# Hire-fleet welding robot arm

**Who and why**
- A rental firm lends floor-mounted, six-axis arc welding robot arms to workshops, complete with wire feeder, reel holder and torch.
- Crews change weekly and handle the units roughly. Snagged cables and knocked axes cause most repairs.
- Jobs vary: all round the arm, close to its foot and overhead.

**Performance**
- Payload 10 kg at the tool mount, torch included.
- Reach 1,500 mm from the vertical axis to the tool mount.
- The first axis covers a whole turn.
- At least 180°/s on the three main axes and 300°/s on the wrist axes.
- Repeats a taught point within ±0.1 mm.

**Fits to**
- Floor: four M16 anchors on a 250 mm square.
- Fork truck: tines of 100 × 40 mm, without a separate frame.
- Wire: S 300 reels to EN ISO 544, up to 150 N full.
- Torch: air-cooled, 350 A, with a 20 mm cable, on an 85 mm collision sensor.
- Supply: three-phase 220 V, 4.5 kW. The controller stands in its own cabinet.

**Limits**
- At most 180 kg with feeder and torch, without wire.
- Footprint of the base within 650 × 650 mm, handling gear and plugs included.

**Environment and safety**
- Spatter, grinding dust and hosing down: IP65 for the arm. Feeder and reel may be open.
- ISO 10218-1.
- Running into an end of travel at full speed should cost cheap pieces, not a drive.

**Service**
- Repairs on site with hand tools. Axis zero is restored without measuring equipment.
- Axis positions survive 150 days unplugged in the depot.

**Volume and cost**
- 600 a year.
- Factory cost of the arm with feeder and torch: €9,000 at most, without cabinet and welding source.

## Design

## What full reach asks of the joints

I split the reach into 150 mm from J1 to J2, 620 mm of lower arm, and a forearm that puts J5 700 mm ahead of J3 and 200 mm above it. J5 then lies 150 + 620 + √(700² + 200²) = 1,498 mm out, and the flange 110 mm further.

Stretched level, the estimated link masses and 10 kg give J2 about 500 N m to hold. At J5 the load's centre may lie 0.20 m out: 10 × 9.81 × 0.20, plus 2 N m for the wrist, is 22 N m.

## Three choices that shape the arm

| Question | Chosen | Rejected, and why |
|---|---|---|
| Torch cable | Through J4, between the forearm's cheeks and through the flange | Outside: at a bend radius of 106 mm the loop stands that far off the forearm and catches on fixtures |
| J3 drive | Motor and reducer at the elbow; 252° of travel | Parallel link from the turret: takes the 3 kg motor off the elbow, but its dead points keep the elbow under 180° |
| J1 end stop | Stop that slides aside | Fixed stop: a 12 mm dog and a 10 mm stop at 144 mm radius take 22/144 rad = 8.8°, which leaves 351° |

## Six axes, need against supply

| Axis | Needs, N m | Drive rated / peak | Motor and gearing |
|---|---|---|---|
| J1 | 1,100 to reach full speed in 0.3 s at full reach | 400 / 1,100 | 4.8 N m × 99 |
| J2 | 500 held | 600 / 1,500 | 6 N m × 121 |
| J3 | 180 held | 210 / 560 | 2.4 N m × 105 |
| J4 | 22 held | 70 / 170 | 1.27 N m × 80 |
| J5 | 22 held | 22 / 56 | 0.48 N m × 60 |
| J6 | 10, load 100 mm off axis | 15 / 24 | 0.48 N m × 41.5 |

Rated figures are after gear losses. J1 to J3 use cycloidal reducers, and J4 and J5 strain wave units; their own main bearings carry the links, helped at J5 by a ball bearing in the other cheek. With the arm upright, J2's peak can put about 1,900 N m on the J1 bearing, since the push at J2 acts 235 mm above it. The bearing is rated for 1,760. A limit of 1,300 N m on J2, not yet in the model, would leave 1,900 × 1,300/1,500 = about 1,650; on estimated masses that is too close, so the links must be weighed to set it. J1's peak reaches the J2 bearing as at most 1,100 N m, against 2,000.

The lower arm's waist has a section modulus of about 50 cm³: 1,500 N m / 50 cm³ = 30 MPa, against a fatigue strength of about 60. Stress doesn't decide there, but mass does. Iron from the lower arm outward would add roughly 30 kg and 200 N m, which passes both J2's 600 N m and the 180 kg. So those castings are aluminium, while base and turret, which J2 doesn't lift, are iron.

## A clear way for the torch cable

The cable runs in an aluminium tube of 28 mm bore. A guard tube of 45 mm bore surrounds it; the wrist motors' leads twist in the 6.5 mm between them. J4 needs a hollow drive for this, so its motor sits beside the bore and drives a 50 mm bore reducer by belt.

The wrist motors lie in the forearm's root. Belts under the side covers lead to J5's reducer in one cheek and, through a bevel pair on the J5 axis, to J6's ring gear. The flange stays open at 45 mm, with a sleeve of 40 mm bore inside. A swivel in the collision sensor keeps J6 from twisting the cable.

## A whole turn, and a stop beyond it

A dog on the turret pushes a steel slider along a pin between two posts on the base. At ±180° the slider has moved 11 mm; 2 mm later, or 0.8°, its buffer meets a post.

With 10 kg at full reach, the stop must take ½ × 78 kg m² × (4.28 rad/s)² = 714 J. The buffers are corrugated steel tubes that fold at an estimated mean of 30 kN: 714 J / 30 kN = 24 mm, of 25 mm available. Friction helps, but a motor still pushing adds up to 1,100 N m × 25/144 rad = 191 J, or 6 mm: the buffers must be longer, then crush-tested. Afterwards slider, buffers, pin and dog are renewed.

## How the pieces are made at 600 a year

The cost limit settles the castings: die-casting tools for housings this large would load each arm too heavily, so I use sand moulds and mill only the seats. Laser-cut and bent pieces need no tools of their own.

| Pieces | Material | Process, and what it asks |
|---|---|---|
| Base, turret | Ductile iron | Sand cast, milled; draft, 3 mm stock on faces |
| Lower arm, elbow, forearm, wrist body | Aluminium A356 | Sand cast round cores, T6, milled; openings for core prints |
| J1 ring, cast covers | Aluminium A356 | Sand cast, faced, drilled |
| Fork, shelf and spool brackets, feeder shelf | Mild steel S235 | Laser cut, bent; holes clear of bends |
| Feeder hood, panels | Steel DC01 | Punched or laser cut, bent |
| Spool housing and lid | Steel DC01 | Spun; round shape |
| Stop dog, slider, pin | 42CrMo4, pre-hardened | Milled or turned |
| Stop buffers | Mild steel S235 | Turned from normalised tube |
| Spur gears | 16MnCr5 | Hobbed, case hardened, seats ground |
| Tool flange | 42CrMo4 | Turned |
| Drive and guard tubes | Aluminium 6061-T6, steel C45, acetal | Turned or sawn |
| J4 shroud | PA6-GF30 | Injection moulded; 1° draft |
| Gaskets; harness seal and lead clamps | NBR | Die cut; pressed in moulds |

Motors with brakes and absolute encoders, reducers, bearings, belts, feeder, sensor and torch are bought.

## Harness and sealing

Leads and gas enter by the connector box, pass a slack loop and rise through the J1 bore. The loop and tube take J1's half turn over 690 mm: 180° / 0.69 m = 261° per metre. J4 twists the wrist leads by 150° in about 0.3 m, or 500° per metre. Robot cables often allow 180 to 360°, so both runs need more length or specially rated leads. A 25 mm conduit carries the trunk from the turret through the hollow lower arm to a box on the elbow. Gaskets, shaft seals and grommets close the rooms, and sealant closes the base on its plate.

## Building and repairing it

1. Fit the stop to the base, then J1's reducer with ring and turret, then its motor.
2. Fit the lower arm with the J2 and J3 reducers.
3. Build the elbow with J4's drive on the bench, then bolt it on.
4. Add forearm, wrist, belts, harness and covers.
5. Add feeder, reel holder, torch and fork brackets.

Most motors come out under bolted covers or stand free. J4's comes out only with its plate, once the pulley behind it is off. Set screws hold this pulley and J6's, since bonded ones would need heat to come off. J4's two bear on flats of the drive tube, as a key would keep the plate's bearing from passing. At 0.5 kN each, they grip with 0.15 × (2 + √2) × 0.5 kN × 27.5 mm = 7 N m, against 170 N m / 50 / 0.69 = 4.9 N m at J4's peak, gear losses included. J6's pulley has a parallel key too, pressed with 24 N m / 13.8 / 0.75 / 4 mm / (7.8 × 0.8 mm²) = 93 MPa, which the aluminium pulley bears if it is 6061-T6, with a yield strength of about 240. At 1 kN each, its two set screws grip with 0.15 × (2 + √2) × 1 kN × 4 mm = 2.0 N m, less than the 2.3 N m of J6's peak, so it needs a firmer clamp to keep out the key's play. Each axis has a 3 mm hole in both links, and a two-pin gauge enters them at one angle only.

## Check against the brief

- **Payload:** met by the holding torques except at J5, if the load's centre stays within 200 mm of the J5 axis and 100 mm of the J6 axis. On the J6 axis itself it may lie 90 mm beyond the flange. J5 isn't shown to hold this: its 2% reserve rests on an estimated wrist, which must be weighed.
- **Reach:** met, 1,608 mm with the wrist in line. With the flange hanging straight down it is 1,498 mm.
- **Whole turn:** met, ±180°.
- **At the foot, overhead:** met; the flange comes to 150 + 200 = 350 mm from J1's axis, and up to 400 + 620 + 728 + 110 = 1,858 mm.
- **Speeds:** met; the slowest main axis makes 210°/s and the slowest wrist axis 330°/s.
- **±0.1 mm:** missed where J6 reverses, else to be tested. J6's spur teeth have 0.05 mm of play at 33 mm radius; with the bevel pair that is about 0.2 mm at the wire when J6 reverses. That fills the whole band, so in teaching, the controller brings J6 to each point from the side from which the weld will reach it. Reversals within a weld need gears without play.
- **Anchors, reel, torch:** met: 250 mm square, 50 mm hub, 85 mm sensor; a full reel twists its 80 × 6 mm bracket with only 11 MPa.
- **Fork truck:** the openings are 109 × 54 mm, so the tines fit. Stability when lifted is to be tested, with the arm folded.
- **Supply:** missed at full power, else to be tested. Voltage fits, but the motors' ratings add up to 4.75 kW, so they can't all run at full power together. The controller caps the total draw at 4.5 kW, losses included, which slows some moves.
- **Mass:** met by estimate, 160 kg.
- **Footprint:** met, 584 × 446 mm.
- **IP65, ISO 10218-1:** to be tested, the latter only once the mechanical stops hold at rated load and full speed, as it asks. All motors have brakes; the cabinet holds a two-channel stop chain.
- **Full-speed end stops:** missed. J1's stop is to be tested, and a crash may still overload the reducers of J1 to J3. The polyurethane buffers of J2 and J3 and the pin of J4 stop only slow overruns. J5 and J6 have no hard stops. J1's buffers must fold more softly over a longer way, still to be worked out: 30 kN × 0.144 m = 4,320 N m, most of which reaches the J2 bearing, rated for 2,000. The J3 bearing, rated for 780, gets 10 kg × 4,320/78 rad/s² × 1.61 m × 0.84 m = 750 N m from the load alone, and the forearm adds to it. J2 to J5 need renewable stops sized for full speed, and J2 must give up some rearward travel for its own, as the lower arm ends there just above the trunk's clip; J6 can turn on unharmed.
- **Site repair and zero:** gauge holes meet the zero; repair with hand tools is to be tested. The pulleys of J4 and J6, in the way of J4's motor and of the wrist, come off with a hexagon key. Changing J4's motor is still to be tried, since the leads of J5 and J6 run through its plate and pulley and must be drawn out first.
- **150 days:** met by estimate with fresh cells only; two of 2.4 Ah at 1 mA last 200 days. Once 50 are spent, they must be renewed before a long stay.
- **€9,000:** not costed, which must be done before release. Sand castings, laser-cut sheet and bought drives serve it.

The torch cable bends to about 80 mm radius in the wrist with J5 at 90°, and tighter beyond. Outside it would snag, so this stays open: J5 must turn less, or the buyer be asked to take the cable as a wear part. The conduit's free loops at J2 and J3, about 500 mm each, still lie outside and can snag; they need guards.

Still missing from the model that follows are longer, softer buffers for J1, full-speed stops for J2 to J5, J2's torque limit, gears without play and a firmer pulley clamp for J6, leads fit for their twist, and guards for the conduit's loops. These hold up its release, as do the open points on J5, the torch cable and the cost.

design.py (build123d, millimetres) builds the pieces and their assembly, and ends with product, the parts list, where each made piece names the folder of its shop programs. Its other words: bodies: what moves as one, the first standing still; joins: how the copies of a body hold; joints: a tree, each at 0 in the pose drawn; holds_by: the pair that keeps a setting, or hand, or load; stops: copies that meet at the end of a range; couples: gears, screws, belts and cables; followers: pushed along until they touch; cables: drawn only; order: each copy with the way it comes from, and how far; show: about six seconds of the product at work; stands: false if it is held, hung or bolted down; mounted: what a wall, door or bench holds; pushed: stays until it is moved on; yearly: how many are made in a year; spec: the ratings, loads, sizes and flows of such a product; drives: what moves each axis; tools: tool points with their payload. Part 1 of 6:

FILE: design.py
"""Six-axis hollow-wrist arc welding robot, 10 kg payload, 1500 mm reach, with wire feeder, spool housing and torch."""
import math
from bisect import bisect
from functools import cache
from itertools import accumulate
from typing import NamedTuple

from build123d import *


# ---------------------------------------------------------------- axes and pose
SHOULDER_X, SHOULDER_Z = 150, 400  # J2 from the foot of J1
ARM_LENGTH = 620  # J2 to J3
ELBOW_RISE = 200  # J3 to the line of J4
FOREARM_LENGTH = 700  # J3 to J5, along J4
FLANGE_DROP = 110  # J5 to the tool flange
ARM_LEAN, FOREARM_PITCH = 15, 10.5

PX, NX, PY, NY, PZ, NZ = (1, 0, 0), (-1, 0, 0), (0, 1, 0), (0, -1, 0), (0, 0, 1), (0, 0, -1)
FLOOR = Location()
SHOULDER = Pos(SHOULDER_X, 0, SHOULDER_Z)
ARM = SHOULDER * Rot(0, -ARM_LEAN, 0)
ELBOW = ARM * Pos(0, 0, ARM_LENGTH) * Rot(0, ARM_LEAN - FOREARM_PITCH, 0)
FOREARM = ELBOW * Pos(0, 0, ELBOW_RISE)
WRIST = FOREARM * Pos(FOREARM_LENGTH, 0, 0)

STOCK = 3  # machining allowance on castings
DRAFT = 1.5  # degrees
BLEND, SMALL_BLEND = 4, 2  # cast fillets
SLOPE = math.tan(math.radians(DRAFT))
PILOT_PLAY = 0.04  # comes off each spigot; twice that over 100 mm
SEAT_GRIP, CUP_GRIP = 0.01, 0.02  # the seats of ball bearings are M7, those of drawn cups N6
FLOAT = 0.5  # end room of a support bearing, whose shaft a reducer locates
LEAD_IN = 0.6  # chamfer at the mouth of each seat
DRILL_POINT, THROUGH = 140, 0.3  # its angle; how far a flat drill passes the far face
PITCH = {2.5: 0.45, 3: 0.5, 4: 0.7, 5: 0.8, 6: 1, 8: 1.25, 10: 1.5, 12: 1.75}  # ISO 261, coarse
CLEAR = {3: 3.4, 4: 4.5, 5: 5.5, 6: 6.6, 8: 9, 10: 11, 12: 13.5, 16: 18}  # ISO 273
CAP_HEAD = {3: (5.5, 2.5), 4: (7, 3), 5: (8.5, 4), 6: (10, 5), 8: (13, 6), 10: (16, 8)}  # ISO 4762: head, key
UP = (Align.CENTER, Align.CENTER, Align.MIN)


# ---------------------------------------------------------------- sketching aids
def level(z):
    return Plane.XY.offset(z)


def side(y):
    """The plane at y, with sketch coordinates x and z."""
    return Plane.XZ.offset(-y)


def across(x):
    """The plane at x, with sketch coordinates y and z."""
    return Plane.YZ.offset(x)


def on(point, out, along=None):
    """A place at point whose z axis points along out."""
    out = Vector(out)
    return Plane(origin=point, z_dir=out, x_dir=along or (PY if abs(out.X) > 0.99 else Vector(PY).cross(out) if abs(out.Y) < 0.01 else PX)).location


def polar(r, degrees, centre=(0, 0)):
    return centre[0] + r * math.cos(math.radians(degrees)), centre[1] + r * math.sin(math.radians(degrees))


def circle_of(count, diameter, start=0.0, centre=(0, 0)):
    return [polar(diameter / 2, start + 360 * k / count, centre) for k in range(count)]


def at_x(x, spots):
    return [(x, u, v) for u, v in spots]


def at_y(y, spots):
    return [(u, y, v) for u, v in spots]


def at_z(z, spots):
    return [(u, v, z) for u, v in spots]


def rectangle(u0, u1, v0, v1, r=0):
    return [(u0, v0, r), (u1, v0, r), (u1, v1, r), (u0, v1, r)]


def bow(centre, r, start, end):
    """Corners whose radii join to one arc about centre."""
    count = math.ceil(abs(end - start) / 100)
    step = (end - start) / count
    return [(*polar(r / math.cos(math.radians(step / 2)), start + step * (k + 0.5), centre), r) for k in range(count)]


def wrap(before, centre, r, after, way=1):
    """Corners of the arc about centre that joins the tangents from two corners; way 1 is anticlockwise."""
    def touch(p, sense):
        return math.degrees(math.atan2(p[1] - centre[1], p[0] - centre[0]) + sense * math.acos(r / math.dist(p[:2], centre)))
    start = touch(before, way)
    return [before, *bow(centre, r, start, start + way * (way * (touch(after, -way) - start) % 360)), after]


def egg(a, ra, b, rb):
    """Corners of the outline round two circles."""
    way = math.degrees(math.atan2(b[1] - a[1], b[0] - a[0]))
    half = math.degrees(math.acos((ra - rb) / math.dist(a, b)))
    return bow(b, rb, way - half, way + half) + bow(a, ra, way + half, way + 360 - half)


def moved_by(corners, du, dv):
    return [(c[0] + du, c[1] + dv, *c[2:]) for c in corners]


def bends(corners):
    """For each corner (u, v, radius): the unit ways in and out, and its radius."""
    points = [Vector(c[0], c[1]) for c in corners]
    return [(p, (p - points[k - 1]).normalized(), (points[(k + 1) % len(points)] - p).normalized(), c[2] if len(c) > 2 else 0) for k, (p, c) in enumerate(zip(points, corners))]


def path(corners):
    """The closed run round the corners, as lines (a, b) and arcs (a, middle, b, radius; negative clockwise)."""
    marks = []
    for p, way_in, way_out, r in bends(corners):
        turn = math.atan2(way_in.cross(way_out).Z, way_in.dot(way_out))
        leg = r * math.tan(abs(turn) / 2)
        middle = p + (way_out - way_in).normalized() * r * (1 / math.cos(turn / 2) - 1) if leg > 1e-6 else None
        marks.append((p - way_in * leg, middle, p + way_out * leg, math.copysign(r, turn)))
    run = []
    for (a, middle, b, r), following in zip(marks, marks[1:] + marks[:1]):
        if middle is not None:
            run.append((a, middle, b, r))
        if (following[0] - b).length > 1e-5:
            run.append((b, following[0]))
    return run


def outline(corners):
    """A sketch face through corners (u, v) or (u, v, radius)."""
    return Face(Wire([Edge.make_line(*s) if len(s) == 2 else Edge.make_three_point_arc(*s[:3]) for s in path(corners)]))


def inset(corners, by):
    """The same outline, smaller all round."""
    hand = math.copysign(1, sum(a[0] * b[1] - b[0] * a[1] for a, b in zip(corners, corners[1:] + corners[:1])))
    moved = []
    for p, way_in, way_out, r in bends(corners):
        inward = Vector(-way_in.Y - way_out.Y, way_in.X + way_out.X) * (hand / (1 + way_in.dot(way_out)))
        q = p + inward * by
        moved.append((q.X, q.Y, max(r - by * hand * math.copysign(1, way_in.cross(way_out).Z), 0.5) if r else 0))
    return moved


def drafted(corners, plane, *stations, parting=0.0, hollow=False):
    """Sections for a ruled loft that narrows away from the parting (a hollow widens)."""
    return [plane(s) * outline(inset(corners, abs(s - parting) * SLOPE * (-1 if hollow else 1))) for s in stations]


def half_section(profile):
    """A profile of (radius, z) for a revolve about Z."""
    return Plane.XZ * outline(profile)


def ring(bore, outside, z0, z1, chamfer=0.0):
    """The profile of a plain ring or disc, its outer edges broken."""
    r, c = outside / 2, chamfer
    return [(bore / 2, z0), (r - c, z0), (r, z0 + c), (r, z1 - c), (r - c, z1), (bore / 2, z1)] if c else [(bore / 2, z0), (r, z0), (r, z1), (bore / 2, z1)]


# ---------------------------------------------------------------- machined features; out points to the tool
class Flat(NamedTuple):
    """A milled face about at; the cutter runs along its length."""
    name: str
    at: tuple
    out: tuple
    along: tuple
    length: float
    width: float
    stock: float = STOCK + 1

    def solids(self):
        return [Solid.make_box(self.length, self.width, self.stock, Plane((-self.length / 2, -self.width / 2, 0))).moved(on(self.at, self.out, self.along))]


class Bore(NamedTuple):
    """A round recess or spot face, from its floor up. cored: what is open already. A seat gets a lead-in."""
    name: str
    spots: list
    out: tuple
    d: float
    height: float
    cored: float = 0
    seat: bool = False

    def solids(self):
        r, h = self.d / 2, self.height
        mouth = [(r, h - LEAD_IN), (r + LEAD_IN, h)] if self.seat else [(r, h)]
        tool = Solid.revolve(half_section([(0, 0), (r, 0), *mouth, (0, h)]), 360, Axis.Z)
        return [tool.moved(on(p, self.out)) for p in self.spots]


class Boss(NamedTuple):
    """A round land milled from outside, from its shoulder up; all is cleared out to the diameter round."""
    name: str
    at: tuple
    out: tuple
    d: float
    height: float
    round: float

    def solids(self):
        return [Solid.revolve(half_section(ring(self.d, self.round, 0, self.height)), 360, Axis.Z).moved(on(self.at, self.out))]


class Track(NamedTuple):
    """A curved groove about at, from its floor up; it runs half degrees each way from the direction middle."""
    name: str
    at: tuple
    out: tuple
    middle: tuple
    r: float
    half: float
    width: float
    height: float

    def solids(self):
        outer, inner = ([polar(self.r + s * self.width / 2, k * s * self.half) for k in (-1, 0, 1)] for s in (1, -1))
        ends = [polar(self.width / 2, s * (self.half + 90), polar(self.r, s * self.half)) for s in (1, -1)]
        arcs = [outer, (outer[2], ends[0], inner[0]), inner, (inner[2], ends[1], outer[0])]
        return [Solid.extrude(Face(Wire([Edge.make_three_point_arc(*arc) for arc in arcs])), (0, 0, self.height)).moved(on(self.at, self.out, self.middle))]


class Slot(NamedTuple):
    """A straight groove, from its floor up; it runs from its round end about at, along, into the open."""
    name: str
    at: tuple
    out: tuple
    along: tuple
    length: float
    width: float
    height: float

    def solids(self):
        r = self.width / 2
        return [Solid.extrude(outline([(self.length, -r), (self.length, r), (-r, r, r), (-r, -r, r)]), (0, 0, self.height)).moved(on(self.at, self.out, self.along))]


class Trough(NamedTuple):
    """A wide recess with two round corners, from its floor up; it runs from the middle of its back wall, at, along, into the open."""
    name: str
    at: tuple
    out: tuple
    along: tuple
    length: float
    width: float
    height: float
    corner: float

    def solids(self):
        half = self.width / 2
        return [Solid.extrude(outline([(self.length, -half), (self.length, half), (0, half, self.corner), (0, -half, self.corner)]), (0, 0, self.height)).moved(on(self.at, self.out, self.along))]


class Drill(NamedTuple):
    """A drilled or reamed hole, from its mouth down."""
    name: str
    spots: list
    out: tuple
    d: float
    depth: float
    ream: bool = False
    flat: bool = False
    point: float = DRILL_POINT

    @property
    def pilot(self):
        return round(self.d - 0.2, 1) if self.ream else self.d

    @property
    def drilled(self):
        return self.depth + self.ream * (0.6 if self.flat else 1)

    def solids(self):
        r, pilot = self.d / 2, self.pilot / 2
        under = [(pilot, -self.depth), (pilot, -self.drilled)] if self.ream else []
        tool = Solid.revolve(half_section([(0, 0), (r, 0), (r, -self.depth), *under, (0, -self.drilled - (0 if self.flat else point_of(self.pilot, self.point)))]), 360, Axis.Z)
        return [tool.moved(on(p, self.out)) for p in self.spots]


class Lead(NamedTuple):
    """A lead-in at the mouth of a small hole."""
    name: str
    spots: list
    out: tuple
    d: float

    def solids(self):
        return [Solid.make_cone(self.d / 2, self.d / 2 + LEAD_IN, LEAD_IN, level(-LEAD_IN)).moved(on(p, self.out)) for p in self.spots]


class Tap(NamedTuple):
    """A tapped hole, from its mouth down; the drill goes three pitches further."""
    name: str
    spots: list
    out: tuple
    d: float
    depth: float
    fine: float = 0

    @property
    def pitch(self):
        return self.fine or PITCH[self.d]

    @property
    def core(self):
        return round(self.d - self.pitch + 0.01, 1)

    @property
    def drilled(self):
        return self.depth + 3 * self.pitch

    def solids(self):
        r, core = self.d / 2, self.core / 2
        profile = [(0, 0), (r, 0), (r, -self.depth), (core, -self.depth), (core, -self.drilled), (0, -self.drilled - point_of(self.core))]
        tool = Solid.revolve(half_section(profile), 360, Axis.Z)
        return [tool.moved(on(p, self.out)) for p in self.spots]


def point_of(d, angle=DRILL_POINT):
    return d / 2 / math.tan(math.radians(angle / 2))


def machine(features):
    """Takes the features from the part being built."""
    if features:
        add([solid for feature in features for solid in feature.solids()], mode=Mode.SUBTRACT)


def rod(point, out, d, length, mode=Mode.ADD):
    """A cylinder from point along out, in the part being built."""
    with Locations(on(point, out)):
        Cylinder(d / 2, length, align=UP, mode=mode)


def block(x0, x1, y0, y1, z0, z1, mode=Mode.ADD):
    with Locations((x0, y0, z0)):
        Box(x1 - x0, y1 - y0, z1 - z0, align=Align.MIN, mode=mode)


# ---------------------------------------------------------------- sculpted limbs: rows of (z, x0, x1, y0, y1, fullness), parted at y = mid
LIMB = Plane(origin=(0, 0, 0), x_dir=PZ, z_dir=PY)


def limb_section(z, x0, x1, y0, y1, n, mid, slope):
    """n: 2 is an ellipse, 6 nearly square. Both halves lean in from the parting by slope."""
    x, half, edges = (x0 + x1) / 2, (x1 - x0) / 2, []
    for high in (y1 - mid, y0 - mid):
        lean = min(slope * abs(high), 0.6 * half)
        turns = [k * math.pi / 400 for k in range(401)]
        rise = [abs(math.sin(t)) ** (2 / n) if 0 < k < 400 else 0 for k, t in enumerate(turns)]
        fine = [Vector(z, x + (half - lean * r) * math.copysign(abs(math.cos(t)) ** (2 / n), math.cos(t)), mid + high * r) for t, r in zip(turns, rise)]
        run = [0, *accumulate((b - a).length for a, b in zip(fine, fine[1:]))]
        spots = [(bisect(run, s := run[-1] * k / 12) - 1, s) for k in range(1, 12)]
        points = [fine[0], *(fine[i] + (fine[i + 1] - fine[i]) * ((s - run[i]) / (run[i + 1] - run[i])) for i, s in spots), fine[-1]]
        ways = [Vector(0, -lean, way * high).normalized() * (run[-1] / 12) for way in (1, -1)]
        edges.append(Edge.make_spline(points, ways, parameters=list(range(13)), scale=False))
    return Wire(edges)


def barrel_end(row, depth, mid):
    """Rows that close a limb round an axis along y."""
    z, x0, x1, y0, y1, n = row
    x, rows = (x0 + x1) / 2, []
    for f in (0.12, 0.2, 0.3, 0.4, 0.5, 0.6, 0.7, 0.8, 0.87, 0.93, 0.97, 0.99, 1):
        thick = 1 - (1 - f) ** 4 * 1.3
        rows.append((z + depth * (1 - math.sqrt(1 - f * f)), x + (x0 - x) * f, x + (x1 - x) * f, mid + (y0 - mid) * thick, mid + (y1 - mid) * thick, n))
    return rows


def evenly(rows, count):
    """Rows at even steps, on curves that pass through the given ones and never overshoot them."""
    steps = [math.hypot(b[0] - a[0], max(abs(v - u) for u, v in zip(a[1:5], b[1:5]))) for a, b in zip(rows, rows[1:])]
    rates = [[(v - u) / h for u, v in zip(a, b)] for a, b, h in zip(rows, rows[1:], steps)]
    slopes = [rates[0], *([2 * p * q / (p + q) if p * q > 0 else 0 for p, q in zip(a, b)] for a, b in zip(rates, rates[1:])), rates[-1]]
    even = []
    for i in range(count):
        s, k = i * sum(steps) / (count - 1), 0
        while k < len(steps) - 1 and s > steps[k]:
            s, k = s - steps[k], k + 1
        t, h = s / steps[k], steps[k]
        even.append([(1 + 2 * t) * (1 - t) ** 2 * a + t * (1 - t) ** 2 * h * p + t * t * (3 - 2 * t) * b + t * t * (t - 1) * h * q for a, b, p, q in zip(rows[k], rows[k + 1], slopes[k], slopes[k + 1])])
    return even


def limb(rows, mid, count, barrels=None):
    """A smooth solid along Z through the rows; barrels: the radii of its two round ends."""
    if barrels:
        rows = barrel_end(rows[0], barrels[0], mid) + rows[1:-1] + barrel_end(rows[-1], -barrels[1], mid)[::-1]
    rows = evenly(rows, count)
    near = [(rows[max(k - 1, 0)], rows[min(k + 1, count - 1)]) for k in range(count)]
    steep = [min(math.hypot(1, max(abs(b[1] - a[1]), abs(b[2] - a[2])) / (b[0] - a[0])), 4) for a, b in near]
    return Solid.make_loft([LIMB * limb_section(*row, mid, SLOPE * s) for row, s in zip(rows, steep)])


# ---------------------------------------------------------------- drives
class Motor(NamedTuple):
    """An AC servo motor with brake and absolute encoder, to its catalogue sizes."""
    label: str
    frame: float
    length: float
    plate: float
    pilot: float
    pilot_length: float
    circle: float
    screw: float
    shaft: float
    shaft_length: float
    key: float  # DIN 6885
    grams: float

    @property
    def large(self):
        """It has plain flange holes and a tapped shaft end; the small ones have tapped flange holes."""
        return self.frame > 70

    @property
    def holes(self):
        return circle_of(4, self.circle, 45)


J1_MOTOR = Motor("AC servo motor 110 frame, 1.5 kW, 4.8 N m, 3000 rpm, with 24 V brake 8 N m and 23 bit absolute encoder", 110, 180, 12, 95, 5, 130, 8, 19, 55, 6, 6800)
J2_MOTOR = Motor("AC servo motor 130 frame, 1.8 kW, 6 N m, 3000 rpm, with 24 V brake 12 N m and 23 bit absolute encoder", 130, 190, 12, 110, 5, 145, 8, 22, 55, 6, 8900)
J3_MOTOR = Motor("AC servo motor 80 frame, 750 W, 2.4 N m, 3000 rpm, with 24 V brake 3.2 N m and 23 bit absolute encoder", 80, 142, 8, 70, 3, 90, 6, 16, 35, 5, 3000)
J4_MOTOR = Motor("AC servo motor 60 frame, 400 W, 1.27 N m, 3000 rpm, with 24 V brake 1.5 N m and 23 bit absolute encoder", 60, 118, 8, 50, 3, 70, 5, 14, 30, 5, 1600)
WRIST_MOTOR = Motor("AC servo motor 40 frame, 150 W, 0.48 N m, 3000 rpm, with 24 V brake 0.5 N m and 23 bit absolute encoder", 40, 108, 6, 30, 2.5, 46, 3, 8, 22, 2, 700)


class Cycloid(NamedTuple):
    """A two-stage cycloidal reducer with angular contact main bearings. The case turns with the lower arm; heights are y."""
    label: str
    ratio: int
    flange: float
    body: float
    carrier: float
    spigot_y: float
    flange_y: tuple
    body_y: float
    carrier_y: float
    case_circle: float
    case_screw: float
    carrier_circle: float
    carrier_screws: int
    carrier_screw: float
    hub: float  # of the input gear, where the seal runs
    motor: Motor
    motor_y: float
    grams: tuple

    @property
    def case_holes(self):
        return circle_of(12, self.case_circle, 15)

    @property
    def carrier_holes(self):
        return circle_of(self.carrier_screws, self.carrier_circle, 90)


J2_GEAR = Cycloid("cycloidal reducer, two-stage, 600 N m, 121 to 1, with main bearings for 2000 N m and input gear", 121, 180, 146, 130, -88, (-72, -46), -36, -20, 162, 8, 88, 12, 10, 40, J2_MOTOR, 22, (3300, 5200, 400))
J3_GEAR = Cycloid("cycloidal reducer, two-stage, 245 N m, 105 to 1, with main bearings for 780 N m and input gear", 105, 133, 108, 92, -100, (-88, -60), -52, -38, 120, 6, 54, 9, 8, 28, J3_MOTOR, 0, (1500, 2200, 200))

# J1: hollow cycloidal reducer; its carrier stands on the base, its case turns with the turret
J1_RATIO, J1_MODULE, J1_PINION_TEETH, J1_WHEEL_TEETH = 33, 1.5, 27, 81
J1_OFFSET = J1_MODULE * (J1_PINION_TEETH + J1_WHEEL_TEETH) / 2
J1_SEAT_Z, J1_FLANGE_Z, J1_TOP_Z = 124, (140, 160), 200
J1_CARRIER, J1_BODY, J1_FLANGE, J1_BORE = 150, 172, 208, 52
J1_CASE_HOLES = circle_of(12, 190, 15)
J1_CARRIER_HOLES = circle_of(12, 116, 15)
J1_INPUT, J1_INPUT_SPIGOT, J1_WHEEL_Z, J1_WHEEL_FACE = 78, 56, 238, 16
J1_WHEEL_HOLES = circle_of(6, 67)
J1_PINION_Z, J1_PINION_FACE, J1_PINION_LENGTH, J1_PINION_HUB = 236, 20, 60, 32
J1_MOTOR_Z = 303
J1_TUBE_BORE, J1_TUBE_JOURNAL, J1_TUBE, J1_TUBE_Z = 40, 48, 50, (104, 271)
J1_SEAL = (J1_TUBE_JOURNAL, 62, 7)
J2_SEAL, J3_SEAL = (J2_GEAR.hub, 55, 7), (J3_GEAR.hub, 38, 7)  # DIN 3760: shaft, bore, width

# J4: belt, drive tube and a large-bore strain wave gear; x along the forearm
J4_RATIO, J4_TEETH, J4_BELT_TEETH, J4_BELT_X = 50, (30, 48), 67, 33
J4_SEAT_X, J4_FLANGE_THICK, J4_OUTPUT_X, J4_INPUT_X = 219, 10, 244, 180
J4_BODY, J4_FLANGE, J4_OUTPUT, J4_INPUT, J4_BORE = 104, 125, 90, 74, 50
J4_CASE_HOLES, J4_OUTPUT_HOLES, J4_INPUT_HOLES = circle_of(12, 115, 15), circle_of(12, 70, 15), circle_of(6, 67)
J4_BEARING, J4_SEAL = (55, 72, 9), (110, J4_FLANGE, 8)
J4_TUBE, J4_TUBE_WALL, J4_TUBE_X = 48, 1.5, (22.5, 259)
TORCH_TUBE, TORCH_TUBE_WALL, TORCH_TUBE_KNEE, TORCH_TUBE_RISE = 32, 2, 425, 5  # the torch cable runs in it, the leads of J5 and J6 between it and the guard tube; it rises by degrees from its knee

# J5 and J6: y across the forearm, z along J6
J5_RATIO, J5_TEETH, J5_BELT_TEETH = 50, (20, 24), 204
J6_TEETH, J6_BELT_TEETH = (16, 48), 274
WRIST_MOTOR_Z, PULLEY_Y, BELT_WIDTH = 45, 63.5, 9
J5_BODY, J5_FLANGE, J5_OUTPUT, J5_OUTPUT_Y, J5_FLANGE_THICK = 68, 85, 56, 33, 4
J5_CASE_HOLES, J5_OUTPUT_HOLES = circle_of(8, 77, 22.5), circle_of(4, 48, 45)
J5_BEARING, J5_BEARING_Y = (50, 65, 7), -53
BEVEL_MODULE, BEVEL_TEETH, BEVEL_FACE = 1, (15, 30), 5.5  # at J6's peak of 24 N m: 280 N on a tooth, 1000 MPa on its flank and 200 at its root
J6_MODULE, J6_PINION_TEETH, J6_RING_TEETH, J6_SHIFT = 0.8, 12, 83, 0.3
J6_OFFSET = J6_MODULE * (J6_PINION_TEETH + J6_RING_TEETH) / 2
J6_BEARING, J6_BEARING_Z, J6_SEAL = (60, 76, 8), -102, (65, 75, 4)
J6_RING_Z, J6_PINION_Z = (-90, -78), (-91, -77)
INPUT_BEARING, PILOT_BEARING, PINION_BEARING, THRUST_BEARING = (8, 22, 7), (5, 13, 4), (8, 12, 10), (8, 16, 5)
PASSAGE = 45  # for the torch cable, through J6


def pitch_radius(teeth, pitch):
    return teeth * pitch / (2 * math.pi)


def belt_centres(teeth, belt_teeth, pitch):
    """The distance between two pulleys on an endless belt."""
    r1, r2 = (pitch_radius(n, pitch) for n in teeth)
    free = belt_teeth * pitch - math.pi * (r1 + r2)
    return (free + math.sqrt(free ** 2 - 8 * (r2 - r1) ** 2)) / 4


J4_OFFSET = belt_centres(J4_TEETH, J4_BELT_TEETH, 5)
J5_MOTOR_X = FOREARM_LENGTH - math.sqrt(belt_centres(J5_TEETH, J5_BELT_TEETH, 3) ** 2 - WRIST_MOTOR_Z ** 2)
J6_MOTOR_X = FOREARM_LENGTH - math.sqrt(belt_centres(J6_TEETH, J6_BELT_TEETH, 3) ** 2 - WRIST_MOTOR_Z ** 2)
BUFFER_D, BUFFER_HEIGHT, BUFFER_STUD = 20, 8, 6
PLUG_D, PLUG_PITCH, PLUG_LENGTH, PLUG_COLLAR, PLUG_SEAL = 12, 1.5, 12, 17, 1.5  # DIN 908
CONDUIT, CONDUIT_BORE = 25, 21
CLIP_BAND, CLIP_WIDTH, CLIP_SHIFT = 1.5, 30, 8
OVERRUN = 3  # degrees from the end of a range to its stop
GAUGE_PIN, GAUGE_DEPTH = 3, 6


def clip_loop(d):
    """From a P-clip's seat to the middle of what it holds."""
    return d / 2 + 0.3 + CLIP_BAND


def clip_reach(d):
    """From its screw to there."""
    return d / 2 + 12


def plug_hole(at, out, way, depth):
    """The thread of a screw plug, and the way from it to a grease room."""
    return [Tap("grease plug", [at], out, PLUG_D, 14, PLUG_PITCH), Drill("grease way", [at], out, way, depth)]


def mark(at, out):
    """Each axis has a hole in both of its links; a gauge with two pins enters them at the mastering pose only"""
    return Drill("mastering hole", [at], out, GAUGE_PIN, GAUGE_DEPTH, point=118)


# ---------------------------------------------------------------- base
BASE_RIM, BASE_TOP, BASE_PLATE, BASE_FOOT, BASE_CEILING = 136, 130, 20, 25, 106
BASE_CONE = [(141, BASE_PLATE - 2), (124, 65, 160), (112.5, BASE_RIM + STOCK + 2)]
BASE_ROOM = [(132, -STOCK), (129, 16), (113, 65, 160), (105, BASE_CEILING - STOCK, 12)]
BASE_MIDDLE, ANCHOR_PITCH, FOOT_RADIUS = 10, 250, 28
ANCHORS = [(BASE_MIDDLE + u * ANCHOR_PITCH / 2, v * ANCHOR_PITCH / 2) for u in (-1, 1) for v in (-1, 1)]
BASE_DOWELS = [(BASE_MIDDLE + u * (ANCHOR_PITCH / 2 + 8), v * 92) for u in (-1, 1) for v in (-1, 1)]
BASE_SIDE = 135
BRACKET_MIDDLE, BRACKET_SPAN, BRACKET_THICK, BRACKET_BEND = 16, 168, 8, 12
BRACKET_Z, BRACKET_REACH, BRACKET_LEG, BRACKET_HOLE = (6, 101), 292, (58, 76), 38
BRACKET_WINDOW, BRACKET_SCREW_Z = (164, 273, 27, 81), (21, 45)  # the window keeps clear of the bend
BRACKET_SCREWS = [(BRACKET_MIDDLE + u * (BRACKET_SPAN / 2 - BRACKET_HOLE), z) for u in (-1, 1) for z in BRACKET_SCREW_Z]
BOX_X, BOX_HALF, BOX_TOP, BOX_OPENING = -172, 70, 138, (-50, 50, 22, 118)
BOX_SCREWS = [(v * 60, z) for v in (-1, 1) for z in (16, 70, 124)]
J1_RANGE, DOG_HALF, DOG_NOSE = 180, 12, 6  # the dog's half widths in its groove and at its nose
# The stop of J1 is a slider on a pin between two posts. The dog pushes it aside, so that the turret makes a whole turn.
# Just beyond that, one of the slider's two buffers meets a post: a corrugated steel tube, which folds up in a crash and is then renewed
STOP_BUFFER, FOLD_ROOM = (29, 34, 37), 20  # bore, outside and length; the folds get this much room under the pin's axis
STOP_X, STOP_FLOOR, STOP_PIN, STOP_PLAY = -144, BASE_RIM, 20, 0.3
STOP_Z = STOP_FLOOR + FOLD_ROOM
STOP_SLIDER = (34, 10, 183)  # width, thickness and top
STOP_TRAVEL = DOG_NOSE + STOP_SLIDER[1] / 2 + 2
STOP_GAP = STOP_TRAVEL + STOP_SLIDER[1] / 2 + STOP_BUFFER[2]
POST_X, POST_THICK, POST_TOP, POST_ROUND = (-170, -118), 11, 173, 14  # the block is longer and deeper than a fixed stop's, to hold the buffers
POST_WALL = -165  # the inside of the wall that ties the posts together at the back
STOP_PIN_Y, STOP_SET = (-STOP_GAP - 7, STOP_GAP + POST_THICK), (STOP_X, STOP_GAP + POST_THICK / 2, POST_TOP)
BOX_DRAFT = Vector(0, 1, SLOPE).normalized()  # the battery box stands on the far wall of the connector box
BATTERY_AT = on((-147, BOX_HALF + 3 - (89 + STOCK) * SLOPE, 89), BOX_DRAFT, BOX_DRAFT.cross(Vector(NX)))
BATTERY_SCREWS, BATTERY_WAY = [(-28, 0), (28, 0)], (-41, 13, 10)
GREASE_Z, GREASE_SEAT, GREASE_R = 115, 112, 38
BASE_PORTS = [((GREASE_SEAT, 0, GREASE_Z), PX), ((0, -GREASE_SEAT, GREASE_Z), NY)]
EARTH = (-38, 0, BASE_CEILING)
BONDING = (-137, -BOX_HALF - 2, 54)  # for the cell's earth strap
HARNESS_D, HARNESS_CLIP = 30, (-85, 27, 95)  # the clip hangs under the ceiling

BASE_CUTS = [
    Flat("underside", (BASE_MIDDLE, 0, 0), NZ, PX, 400, 330),
    Bore("seat of the carrier screws", [(0, 0, BASE_CEILING)], NZ, 140, STOCK + 1, cored=40),
    Bore("rim", [(0, 0, BASE_RIM)], PZ, 236, 8, cored=200),
    Bore("room for the heads of the J1 case screws", [(0, 0, BASE_TOP)], PZ, J1_FLANGE, 12, cored=40),
    Bore("seat of the J1 reducer", [(0, 0, J1_SEAT_Z)], PZ, J1_CARRIER, BASE_TOP - J1_SEAT_Z, cored=40, seat=True),
    Bore("seat of the guard tube", [(0, 0, BASE_CEILING - 1)], PZ, J1_TUBE_JOURNAL, J1_SEAT_Z - BASE_CEILING + 1, cored=40, seat=True),
    Drill("carrier screws", at_z(BASE_CEILING, J1_CARRIER_HOLES), NZ, CLEAR[10], 20),
    Tap("earth screw", [EARTH], NZ, 5, 10),
    Drill("grease ways", at_z(J1_SEAT_Z, [(GREASE_R, 0), (0, -GREASE_R)]), PZ, 6, 10),
    Bore("anchor seats", at_z(BASE_FOOT - 2, ANCHORS), PZ, 34, 4),
    Drill("M16 anchors", at_z(BASE_FOOT - 2, ANCHORS), PZ, CLEAR[16], BASE_FOOT - 2 + THROUGH, flat=True),
    Drill("dowels", at_z(0, BASE_DOWELS), NZ, 8, BASE_FOOT + 1, ream=True),
    Flat("connector face", (BOX_X, 0, 85), NX, PZ, 190, 150, 9),
    Tap("connector plate", at_x(BOX_X, BOX_SCREWS), NX, 5, 11),
    *(Flat("bracket pad", (BRACKET_MIDDLE, s * BASE_SIDE, 30), (0, s, 0), PZ, 80, BRACKET_SPAN + 4, 12) for s in (-1, 1)),
    *(Tap("fork brackets", at_y(s * BASE_SIDE, BRACKET_SCREWS), (0, s, 0), 10, 15) for s in (-1, 1)),
    *(cut for at, out in BASE_PORTS for cut in (Bore("plug seat", [at], out, 20, 8), *plug_hole(at, out, 7, GREASE_SEAT - GREASE_R + 2))),
    Flat("top of the stop posts", (sum(POST_X) / 2, 0, POST_TOP), PZ, PY, 2 * BOX_HALF, 72),
    Trough("bed of the stop slider", (POST_WALL, 0, STOP_FLOOR), PZ, PX, 64, 2 * STOP_GAP, POST_TOP - STOP_FLOOR, 5.5),
    Drill("stop pin", [(STOP_X, STOP_PIN_Y[1] + 1, STOP_Z)], PY, STOP_PIN, STOP_PIN_Y[1] + 1 + STOP_PLAY - STOP_PIN_Y[0], flat=True),
    Tap("screw of the harness clip", [HARNESS_CLIP], NZ, 5, 9),
]
BASE_HOLES = [mark((115, 0, 130.5), PX), Tap("earth strap", [BONDING], NY, 5, 10), Tap("set screw of the stop pin", [STOP_SET], PZ, 6, 10),
              Tap("battery box", [tuple((BATTERY_AT * Pos(*p, THROUGH)).position) for p in BATTERY_SCREWS], tuple(BOX_DRAFT), 4, 10),
              Drill("battery lead", [tuple((BATTERY_AT * Pos(*BATTERY_WAY[:2], THROUGH)).position)], tuple(BOX_DRAFT), BATTERY_WAY[2], 24)]


def stop_trough():
    """The room between the stop posts, as it is cast."""
    mouth, top = rectangle(POST_WALL + STOCK, POST_X[1] + 12, STOCK - STOP_GAP, STOP_GAP - STOCK, 6), POST_TOP + STOCK + 1
    with BuildPart() as part:
        loft(drafted(mouth, level, top, STOP_FLOOR + STOCK, parting=top), ruled=True)
        fillet(part.faces().sort_by(Axis.Z)[0].edges(), 3)
    return part.part


@cache
def base_envelope():
    trough = stop_trough()
    with BuildPart() as part:
        revolve(half_section([(0, -STOCK), (142, -STOCK), *BASE_CONE, (0, BASE_CONE[-1][1])]), Axis.Z)
        loft(drafted(rectangle(BASE_MIDDLE - 136, BASE_MIDDLE + 136, -126, 126, 10), level, -STOCK, BASE_PLATE), ruled=True)
        fillet(part.edges(Select.NEW), BLEND)
        for x, y in ANCHORS:  # feet
            inner = math.copysign(70 if x > 0 else 40, y)
            pad = rectangle(x - FOOT_RADIUS, x + FOOT_RADIUS, *sorted((inner, y + math.copysign(FOOT_RADIUS, y))), FOOT_RADIUS - 4)
            loft(drafted(pad, level, -STOCK, BASE_FOOT), ruled=True)
        pads = rectangle(BRACKET_MIDDLE - BRACKET_SPAN / 2 + 6, BRACKET_MIDDLE + BRACKET_SPAN / 2 - 6, -BASE_SIDE - STOCK, BASE_SIDE + STOCK, 6)
        loft(drafted(pads, level, -STOCK, 58), ruled=True)
        fillet(part.edges(Select.NEW), SMALL_BLEND)
        loft(drafted(rectangle(BOX_X - 5.6, -60, -BOX_HALF - 3, BOX_HALF + 3, 3), level, -STOCK, BOX_TOP), ruled=True)
        fillet(part.edges(Select.NEW), SMALL_BLEND)
        back, front = POST_X
        posts = [(back, -STOP_PIN_Y[1], POST_ROUND), (front, -STOP_PIN_Y[1], 4), (front, STOP_PIN_Y[1], 4), (back, STOP_PIN_Y[1], POST_ROUND)]
        loft(drafted(posts, level, POST_TOP + STOCK, BOX_TOP - 2, parting=POST_TOP + STOCK, hollow=True), ruled=True)
        fillet(part.edges(Select.NEW), SMALL_BLEND)
        add(trough, mode=Mode.SUBTRACT)
        revolve(half_section([(0, BASE_TOP + STOCK), (100, BASE_TOP + STOCK, 3), (101, POST_TOP), (0, POST_TOP)]), Axis.Z, mode=Mode.SUBTRACT)
    return part.part


@cache
def base_core():
    """The room under the reducer and the way to the connector"""
    with BuildPart() as part:
        revolve(half_section([(0, -30), (48, -30), (50, -STOCK), *BASE_ROOM, (20, BASE_CEILING - STOCK), (20, BASE_TOP + STOCK), (18, BASE_TOP + 28), (0, BASE_TOP + 28)]), Axis.Z)
        extrude(across(BOX_X - 30) * outline(rectangle(*BOX_OPENING, 10)), 70, dir=PX)
        extrude(across(BOX_X + 35) * outline(rectangle(*BOX_OPENING[:3], 101, 10)), 70, dir=PX)
        with Locations(HARNESS_CLIP):
            Cone(7, 9, BASE_CEILING - HARNESS_CLIP[2], align=UP, mode=Mode.SUBTRACT)
    return part.part


def make_base():
    with BuildPart() as part:
        add(base_envelope())
        add(base_core(), mode=Mode.SUBTRACT)
        machine(BASE_CUTS + BASE_HOLES)
    return part.part


# ---------------------------------------------------------------- J1 ring and turret
RING_D, RING_Z, MARK_LUG, MARK_HALF = 224, (140, 192), 124, 9
TURRET_D, DECK_Z, DRUM_R, WALL_Y = 232, 273, 103, (-43, 18)
TURRET_ROWS = [(228, 0, 116, 116), (247, 13, 126, 113), (263, 30, 134, 106), (DECK_Z + 2, 45, 139, 97)]  # z, centre, half length, half width
TURRET_WALL = [(-102, 238), (-89, 269, 60), *wrap((-9, 395, 200), (SHOULDER_X, SHOULDER_Z), DRUM_R, (185, 272, 120), -1), (110, 232)]
TURRET_WINDOW = [(-34, 262, 6), (56, 262, 6), (52, 350, 20), (-12, 350, 20), (-34, 318, 20)]
LEAD_GROOVE, LEAD_GROOVE_Y = rectangle(-96, 98, 296, 330, 8), 4  # takes the leads of J1 and J2 past the J1 motor
MOTOR_PAD = (-64, 64, 25, 146)
GEAR_ROOM, GEAR_ROOM_Z = 156, 261
J1_SEAL_FACE = 84  # runs out past its cast pad, clear of the heads of the J1 wheel's screws
J2_LUG, J2_STOP_Y, LUG_HALF = (12, 111), -60, 12
J2_RANGE = (-90, 170)  # from upright, forward positive
J2_OVERRUN = (1.5, OVERRUN)  # the rear stop stands closer, and keeps the lower arm off the trunk's clip
DOG_X, DOG_SCREWS, DOG_Z, DOG_CHEEK = 128, [(0, 203), (0, 229)], (POST_TOP + 2, 241), (20, 16)  # the dog lies in a groove, whose cheeks are thick and high enough to take the blow
HARNESS_WAY, HARNESS_COLLAR = 51, DECK_Z + 9  # the seat of the seal that shuts the J1 guard tube
SPOOL_SCREWS = [(x, z) for x in (-46, 46) for z in (236, 284)]
HARNESS_BOSS = (-20, 390)
J2_HEAD_Y = 2
NOTCH_X, NOTCH_Z, NOTCH_R = (5, 76), 243, (72, 92)  # the trunk leaves through this notch, under the lower arm at its furthest back
RELIEF_Y, RELIEF_FLOOR, RELIEF_R = -89, ((-75, 244), (15, 258.5)), 5  # behind the notch the deck steps down, clear of the lower arm on its squeezed rear buffer
TRUNK_X, TRUNK_CLIP_Y = 58, -99
TRUNK_CLIP = (TRUNK_X - clip_reach(CONDUIT), TRUNK_CLIP_Y, NOTCH_Z)
J1_VENT = (0, MOTOR_PAD[3], 280)  # air and old grease leave at the top of the pinion's room
J2_OUTLET = (SHOULDER_X + polar(J2_GEAR.carrier_circle / 2, 75)[0], -12.5, SHOULDER_Z + DRUM_R - 3)  # its way passes between two carrier screws


def stop_block(lug, way, degrees, length, half=11):
    """The outline of the stop that the buffer on a lug's side (way, along x) meets, once the lug has turned anticlockwise by degrees."""
    face = lug[0] + way * (LUG_HALF + BUFFER_HEIGHT)
    return [(*tuple(Vector(u, v).rotate(Axis.Z, degrees))[:2], r) for u, v, r in rectangle(face, face + way * length, lug[1] - half, lug[1] + half, 3)]


J2_STOPS = [moved_by(stop_block(J2_LUG, way, -end - way * over, *size), SHOULDER_X, SHOULDER_Z) for end, over, way, size in zip(J2_RANGE, J2_OVERRUN, (-1, 1), ((26, 11), (60, 16)))]
J2_AXIS = [(SHOULDER_X, SHOULDER_Z)]
TURRET_CUTS = [
    Bore("underside", [(0, 0, RING_Z[1])], NZ, 264, STOCK + 5, cored=GEAR_ROOM - 6),
    Bore("seat of the J1 reducer", [(0, 0, J1_TOP_Z + 2)], NZ, J1_BODY, J1_TOP_Z + 2 - RING_Z[1], cored=GEAR_ROOM - 6, seat=True),
    Bore("seal face", [(0, 0, GEAR_ROOM_Z)], NZ, J1_SEAL_FACE, STOCK + 1, cored=52),
    Bore("seat of the J1 seal", [(0, 0, GEAR_ROOM_Z + J1_SEAL[2])], NZ, J1_SEAL[1], J1_SEAL[2], cored=52, seat=True),
    Tap("J1 case screws", at_z(RING_Z[1], J1_CASE_HOLES), NZ, 8, 16),
    Flat("J1 motor face", (0, 89, J1_MOTOR_Z), PZ, PX, 134, 127, STOCK + 3),
    Bore("pilot of the J1 motor", [(0, J1_OFFSET, J1_MOTOR_Z - 8)], PZ, J1_MOTOR.pilot, 8, seat=True),
    Bore("room for the pinion", [(0, J1_OFFSET, J1_PINION_Z - 12)], PZ, 50, J1_MOTOR_Z - 8 - J1_PINION_Z + 12),
    Tap("J1 motor", at_z(J1_MOTOR_Z, circle_of(4, J1_MOTOR.circle, 45, (0, J1_OFFSET))), PZ, 8, 16),
    Bore("J2 motor face", at_y(J2_GEAR.motor_y, J2_AXIS), PY, 190, STOCK + 1, cored=36),
    Bore("pilot of the J2 motor", at_y(J2_HEAD_Y, J2_AXIS), PY, J2_MOTOR.pilot, J2_GEAR.motor_y - J2_HEAD_Y, cored=36, seat=True),
    Bore("seat of the J2 seal", at_y(J2_HEAD_Y - J2_SEAL[2], J2_AXIS), PY, J2_SEAL[1], J2_SEAL[2], cored=36, seat=True),
    Bore("way for the input gear", at_y(J2_GEAR.carrier_y - 1, J2_AXIS), PY, J2_GEAR.hub + 6, 16, cored=36),
    Drill("J2 carrier screws", at_y(J2_HEAD_Y, moved_by(J2_GEAR.carrier_holes, *J2_AXIS[0])), PY, CLEAR[10], 24),
    Tap("J2 motor", at_y(J2_GEAR.motor_y, moved_by(J2_MOTOR.holes, *J2_AXIS[0])), PY, 8, 16),
    Flat("spool bracket pad", (0, MOTOR_PAD[3], 260), PY, PX, 140, 100),
    Tap("spool bracket", at_y(MOTOR_PAD[3], SPOOL_SCREWS), PY, 8, 14),
    Bore("room for the J2 case", at_y(-30, J2_AXIS), NY, J2_GEAR.body + 4, 15, cored=116),
    Bore("seat of the J2 reducer", at_y(J2_GEAR.carrier_y, J2_AXIS), NY, J2_GEAR.carrier, 10, cored=36, seat=True),
    Bore("seat of the harness seal", [(0, 0, HARNESS_COLLAR + 1)], NZ, HARNESS_WAY, HARNESS_COLLAR + 1 - GEAR_ROOM_Z, cored=HARNESS_WAY - 2 * STOCK),
    Flat("under the dog's cheeks", (DOG_X + 6, 0, RING_Z[1]), NZ, PY, 76, 24, 8),
    Slot("groove of the stop dog", (DOG_X, 0, DOG_Z[1] - DOG_HALF), PX, NZ, 58, 2 * DOG_HALF, DOG_CHEEK[1] + 2),
    Tap("stop dog", at_x(DOG_X, DOG_SCREWS), PX, 8, 16),
    Bore("seat of the trunk's clip", [(TRUNK_X - 12, TRUNK_CLIP_Y - 11, NOTCH_Z)], PZ, 58, STOCK + 2),
    Tap("trunk's clip", [TRUNK_CLIP], PZ, 5, 9),
    Bore("plug seat", [J2_OUTLET], PZ, 20, 6),
    *plug_hole(J2_OUTLET, PZ, 7, 81),
    *plug_hole(J1_VENT, PY, 7, 42),
]
TURRET_HOLES = [mark((SHOULDER_X + J2_LUG[0], -33, SHOULDER_Z + DRUM_R - 1), PZ)]


def turret_notch():
    """Its back is a cone that keeps a wall round the gear room."""
    with BuildPart() as part:
        loft(drafted(rectangle(*NOTCH_X, NOTCH_Z + STOCK + 0.5, DECK_Z + 9, 4), side, WALL_Y[0] - 1, -TURRET_D / 2 - 4, parting=WALL_Y[0], hollow=True), ruled=True)
        with Locations((0, 0, NOTCH_Z)):
            Cone(*NOTCH_R[::-1], DECK_Z + 2 - NOTCH_Z, align=UP, mode=Mode.SUBTRACT)
    return part.part

@cache
def turret_envelope():
    bottom, notch = RING_Z[1] - STOCK, turret_notch()
    with BuildPart() as part:
        sections = []
        for z, x, a, b in TURRET_ROWS:
            sections.append(Face(Wire([Edge.make_ellipse(a + 0.01, b, Plane((x, 0, z)))])))
        loft(sections)
        rod((0, 0, bottom - 3), PZ, TURRET_D + 0.4, TURRET_ROWS[0][0] - bottom + 4)
        roof = [(-130, DECK_Z + 1 - 130 * SLOPE), (0, DECK_Z + 1), (130, DECK_Z + 1 - 130 * SLOPE), (130, DECK_Z + 9), (-130, DECK_Z + 9)]
        extrude(across(-130) * outline(roof), 330, dir=PX, mode=Mode.SUBTRACT)
        add(notch, mode=Mode.SUBTRACT)
        (x0, z0), (x1, z1) = RELIEF_FLOOR
        relief = [(RELIEF_Y, DECK_Z + 9), (RELIEF_Y, z0, RELIEF_R), (RELIEF_Y - 30, z0 - 30 * SLOPE), (RELIEF_Y - 30, DECK_Z + 9)]
        extrude(across(x0) * outline(relief), math.dist(*RELIEF_FLOOR), dir=(x1 - x0, 0, z1 - z0), mode=Mode.SUBTRACT)
        near, far = WALL_Y
        loft([side(near) * outline(inset(TURRET_WALL, 4)), *drafted(TURRET_WALL, side, near + 3, 0, far)], ruled=True)
        loft(drafted(bow(J2_AXIS[0], 93, 0, 360), side, far - 2, J2_GEAR.motor_y + STOCK, parting=far), ruled=True)
        fillet(part.edges(Select.NEW), BLEND)
        window = drafted(TURRET_WINDOW, side, near - 1, 0, MOTOR_PAD[2] + 1, hollow=True)
        loft(window, ruled=True, mode=Mode.SUBTRACT)
        loft(drafted(LEAD_GROOVE, side, LEAD_GROOVE_Y, MOTOR_PAD[2] + 1, parting=LEAD_GROOVE_Y, hollow=True), ruled=True, mode=Mode.SUBTRACT)
        loft(drafted(rectangle(-60, 60, 240, DECK_Z + 1.2, 2), side, near - 6, 0, MOTOR_PAD[2] + 5), ruled=True)  # the deck runs through the window
        loft(drafted(rectangle(-40, 33, DECK_Z - 4, HARNESS_COLLAR, 3), side, -33, 0, MOTOR_PAD[2] + 5), ruled=True)  # collar round the harness
        loft(drafted(rectangle(*MOTOR_PAD[:2], 214, J1_MOTOR_Z + STOCK + 2, 8), side, MOTOR_PAD[2] + 1, MOTOR_PAD[3] + STOCK, parting=MOTOR_PAD[2]), ruled=True)
        for stop in J2_STOPS:
            loft(drafted(stop, side, near + 5, J2_STOP_Y - 10, parting=near), ruled=True)
        loft(drafted(bow(HARNESS_BOSS, 12, 0, 360), side, near + 6, 0, far - 1), ruled=True)
        loft(drafted(rectangle(100, DOG_X + DOG_CHEEK[1], bottom - 3, DOG_Z[1] + 10, 2), side, -DOG_HALF - DOG_CHEEK[0], 0, DOG_HALF + DOG_CHEEK[0]), ruled=True)
        wedge = [(-130, bottom - 9), (130, bottom - 9), (130, bottom + 0.5), (0, bottom - 3), (-130, bottom + 0.5)]
        extrude(across(-130) * outline(wedge), 280, dir=PX, mode=Mode.SUBTRACT)
        with Locations(on((SHOULDER_X, near - 0.1, SHOULDER_Z), PY)):  # cast recess for the reducer
            Cone(62, 58, 20, align=UP, mode=Mode.SUBTRACT)
    return part.part


@cache
def turret_core():
    """The gear room and the J1 bore"""
    ceiling, way = GEAR_ROOM_Z - STOCK, HARNESS_WAY / 2 - STOCK
    with BuildPart() as part:
        revolve(half_section([(0, 150), (GEAR_ROOM / 2, 150), (GEAR_ROOM / 2, GEAR_ROOM_Z, 14), (40, GEAR_ROOM_Z), (37, ceiling), (way, ceiling), (way, DECK_Z + 26), (0, DECK_Z + 26)]), Axis.Z)
    return part.part


def make_turret():
    with BuildPart() as part:
        add(turret_envelope())
        add(turret_core(), mode=Mode.SUBTRACT)
        machine(TURRET_CUTS + TURRET_HOLES)
    return part.part


# ---------------------------------------------------------------- lower arm: z from J2 to J3
ARM_PARTING, ARM_HUBS, ARM_RIMS = -100, (75, 58), (-105, -109)
ARM_ROWS = [(-75, -75, 75, -142, -90, 5), (52, -100, 58, -152, -90, 5), (115, -122, 15, -162, -92, 5), (190, -134, -15, -171, -92, 5), (270, -137, -34, -175, -92, 5),
            (345, -133, -36, -174, -92, 5), (445, -119, -15, -169, -92, 5), (510, -104, 6, -161, -92, 5), (572, -84, 36, -153, -92, 5), (678, -58, 58, -139, -92, 5)]
ARM_ROOM = [(55, -86, 20, -142, -101, 4), (115, -114, 6, -155, -99, 4.5), (190, -126, -23, -162, -99, 4.5), (270, -130, -41, -165, -99, 4.5),
            (345, -126, -43, -164, -99, 4.5), (445, -112, -22, -160, -99, 4.5), (510, -96, -2, -154, -99, 4.5), (578, -66, 6, -143, -112, 4)]
ARM_CHANNEL = [(110, -96, -12, -200, -163, 2.2), (190, -104, -45, -200, -167, 2.2), (270, -108, -62, -200, -171, 2.2), (345, -106, -63, -200, -170, 2.2), (445, -92, -42, -200, -165, 2.2), (470, -86, -36, -200, -168, 2.2)]
ARM_PADS = [(-75, 181, -174), (-68, 445, -172)]  # x, z, top; each takes a dress pack's clamp
PAD_LENGTH, PAD_WIDTH, PAD_PITCH = 64, 22, 46
LOWER_MOUTH, LOWER_FLOOR = egg((0, 0), 64, (-44, 64), 33), -100
UPPER_MOUTH, UPPER_FLOOR = egg((-2, ARM_LENGTH + 2), 46, (-32, 574), 23), -111
CLIP_SEATS = (-116, -129)
CLIPS = [(-46, 50), (-27, 607)]  # where the conduit is held
CLIP_SCREWS = [(x + clip_reach(CONDUIT), y, z - CLIP_SHIFT) for (x, z), y in zip(CLIPS, CLIP_SEATS)]
J3_RANGE, J3_LUG, J3_STOP_Y = (-92, 160), (0, -85), -72  # from the square elbow, up positive
J3_AXIS = [(0, ARM_LENGTH)]
LUGS = [(J2_LUG[0], J2_STOP_Y, J2_LUG[1]), (J3_LUG[0], J3_STOP_Y, ARM_LENGTH + J3_LUG[1])]
BUFFER_SEATS = {out: [(x + out[0] * LUG_HALF, y, z) for x, y, z in LUGS] for out in (PX, NX)}
LUG_SIDES = [Flat("buffer seat", (x, y + 1.5, z), out, PZ, 30, 25, 5) for out, seats in BUFFER_SEATS.items() for x, y, z in seats]
LUG_HOLES = [*(Tap("buffers", seats, out, BUFFER_STUD, 9) for out, seats in BUFFER_SEATS.items()),
             mark((J2_LUG[0], J2_STOP_Y + 4, J2_LUG[1] + 12), PZ), mark((J3_LUG[0], J3_STOP_Y + 4, ARM_LENGTH + J3_LUG[1] - 12), NZ)]
ARM_GREASE = [(0, LOWER_FLOOR - 3, 0), (0, UPPER_FLOOR - 3, ARM_LENGTH)]
ARM_CUTS = [
    Bore("J2 face", at_y(J2_GEAR.flange_y[0], [(0, 0)]), PY, J2_GEAR.flange + 8, STOCK + 1, cored=130),
    Bore("seat of the J2 case", at_y(J2_GEAR.spigot_y - 3, [(0, 0)]), PY, J2_GEAR.body, 19, seat=True),
    Tap("J2 case screws", at_y(J2_GEAR.flange_y[0], J2_GEAR.case_holes), PY, 8, 20),
    Bore("J3 face", at_y(J3_GEAR.flange_y[0], J3_AXIS), PY, J3_GEAR.flange + 8, STOCK + 1, cored=92),
    Bore("seat of the J3 case", at_y(J3_GEAR.spigot_y - 3, J3_AXIS), PY, J3_GEAR.body, 15, seat=True),
    Tap("J3 case screws", at_y(J3_GEAR.flange_y[0], moved_by(J3_GEAR.case_holes, *J3_AXIS[0])), PY, 6, 16),
    *(Bore("plug seat", [seat], NY, 22, 5) for seat in ARM_GREASE),
    Tap("grease plugs", ARM_GREASE, NY, PLUG_D, 16, PLUG_PITCH),
    *(Bore("clip seat", [spot], NY, 20, 4) for spot in CLIP_SCREWS),
    Tap("conduit clips", CLIP_SCREWS, NY, 5, 8),
    *(Tap("dress pack", at_y(y, [(x - PAD_PITCH / 2, z), (x + PAD_PITCH / 2, z)]), NY, 5, 7) for x, z, y in ARM_PADS),
]


@cache
def arm_envelope():
    with BuildPart() as part:
        add(limb(ARM_ROWS, ARM_PARTING, 40, ARM_HUBS))
        add(limb(ARM_CHANNEL, -185, 12), mode=Mode.SUBTRACT)
        for x, z, y in ARM_PADS:
            loft(drafted(rectangle(x - PAD_LENGTH / 2, x + PAD_LENGTH / 2, z - PAD_WIDTH / 2, z + PAD_WIDTH / 2, 4), side, y + 16, y, parting=y + 16), ruled=True)
        for gear, z, hub, rim in zip((J2_GEAR, J3_GEAR), (0, ARM_LENGTH), ARM_HUBS, ARM_RIMS):  # flanges, each with its cast recess
            r, face, floor, recess = gear.flange / 2 + 0.5, gear.flange_y[0] + STOCK, gear.spigot_y - 2.5 + STOCK, gear.body / 2 - STOCK
            profile = [(0, rim - 11), (hub - 6, rim - 11), (r - 0.5, rim, 4), (r, ARM_PARTING), (r - 0.8, face), (0, face)]
            revolve(Pos(0, 0, z) * outline(profile), Axis((0, 0, z), PY))
            revolve(Pos(0, 0, z) * outline([(0, floor), (recess - 1, floor, 3), (recess, face + 1), (0, face + 1)]), Axis((0, 0, z), PY), mode=Mode.SUBTRACT)
        for x, y, z in LUGS:
            loft(drafted(rectangle(x - LUG_HALF - 3, x + LUG_HALF + 3, z - 12, z + 12, 4), side, ARM_PARTING, y + 11, parting=ARM_PARTING), ruled=True)
        x, z = J2_LUG
        loft(drafted(rectangle(x - LUG_HALF - 4, x + LUG_HALF + 4, 78, z + 13, 4), side, ARM_PARTING - 6, ARM_PARTING, J2_GEAR.flange_y[0] - 4, parting=ARM_PARTING), ruled=True)
    return part.part


@cache
def arm_core():
    """The room for the harness, with the two mouths as its prints."""
    with BuildPart() as part:
        for mouth, floor in ((LOWER_MOUTH, LOWER_FLOOR), (UPPER_MOUTH, UPPER_FLOOR)):
            loft([side(floor) * outline(inset(mouth, 7)), side(floor - 6) * outline(inset(mouth, -0.5)), side(-190) * outline(inset(mouth, 1.5))], ruled=True)
        add(limb(ARM_ROOM, -125, 24))
        for floor, hub, screw in zip((LOWER_FLOOR, UPPER_FLOOR), ((0, 0), J3_AXIS[0]), CLIP_SCREWS):
            for (x, z), top, r in ((hub, floor - 5, 9), (screw[::2], screw[1] - 2, 8)):  # bosses of the plug and the clip
                with Locations(on((x, floor + 3, z), NY)):
                    Cone(r + 1.5, r, floor + 3 - top, align=UP, mode=Mode.SUBTRACT)
    return part.part


def make_lower_arm():
    with BuildPart() as part:
        add(arm_envelope())
        add(arm_core(), mode=Mode.SUBTRACT)
        machine(ARM_CUTS + LUG_SIDES + LUG_HOLES)
    return part.part


# ---------------------------------------------------------------- elbow: origin on J3, x along the forearm
ELBOW_DRUM_R, ELBOW_Y = 74, (-56, 30)
BARREL_R, BARREL_WALL, BARREL_REAR = 77, 8, 56
J4_AXIS = (0, ELBOW_RISE)
NECK_ROWS = [(0, -62, 70, -51, 26, 4), (40, -36, 88, -50, 27, 4), (70, -6, 107, -48, 30, 4), (105, 30, 143, -48, 38, 3.5), (130, 62, 192, -47, 46, 3), (160, 70, 214, -50, 50, 3)]
NECK_ROOM = [(46, -6, 40, 2, 21, 3), (72, 12, 92, -38, 22, 3.5), (105, 44, 130, -40, 29, 3.5), (145, 82, 180, -34, 34, 3)]
LOBE_REACH, LOBE_HALF = 110, 43  # holds the J4 motor
BARREL = wrap((LOBE_REACH, LOBE_HALF, 26), (0, 0), BARREL_R, (LOBE_REACH, -LOBE_HALF, 26))
BOSS_WAYS = 80, 140, 220, 280, -65, 65  # from each screw, its boss in the rear cover runs out to the wall
BARREL_SCREWS = [polar(68, a) for a in BOSS_WAYS[:4]] + [(89, -39.5), (89, 39.5)]
BARREL_DOWELS = [polar(69, 110), polar(69, 250)]
TOP_RIBS, TOP_RIB_Z, TOP_RIB_HALF = (70, 151), 84, 52
FINS, FIN_REACH = (-16.5, -5.5, 5.5, 16.5), -84
JUNCTION, JUNCTION_Y, JUNCTION_LID = (92, 168, ELBOW_RISE - 34, ELBOW_RISE + 36), -104, 8
JUNCTION_SCREWS = [(x, z) for x in (JUNCTION[0] + 7, JUNCTION[1] - 7) for z in (JUNCTION[2] + 7, JUNCTION[3] - 7)]
GLAND = (140, -87, JUNCTION[2] + 1)
LEDGE_X, LEDGE_Z, LEDGE_Y = -82, 103, (-55, 30)
LEDGE_SCREWS = [(x, y) for x in (-66, -38) for y in (-34, 9)]
NOSE_SCREWS = circle_of(8, 139, 22.5)
J3_HEAD_Y, J3_POCKET = -15, 116
J3_OUTLET = (0, -30, 4 - ELBOW_DRUM_R)  # its way passes between two carrier screws
J3_COVER_SCREWS = circle_of(4, 135, 45)
J3_STOPS = [stop_block(J3_LUG, -way, -end - way * OVERRUN, 20) for end, way in zip(J3_RANGE, (-1, 1))]
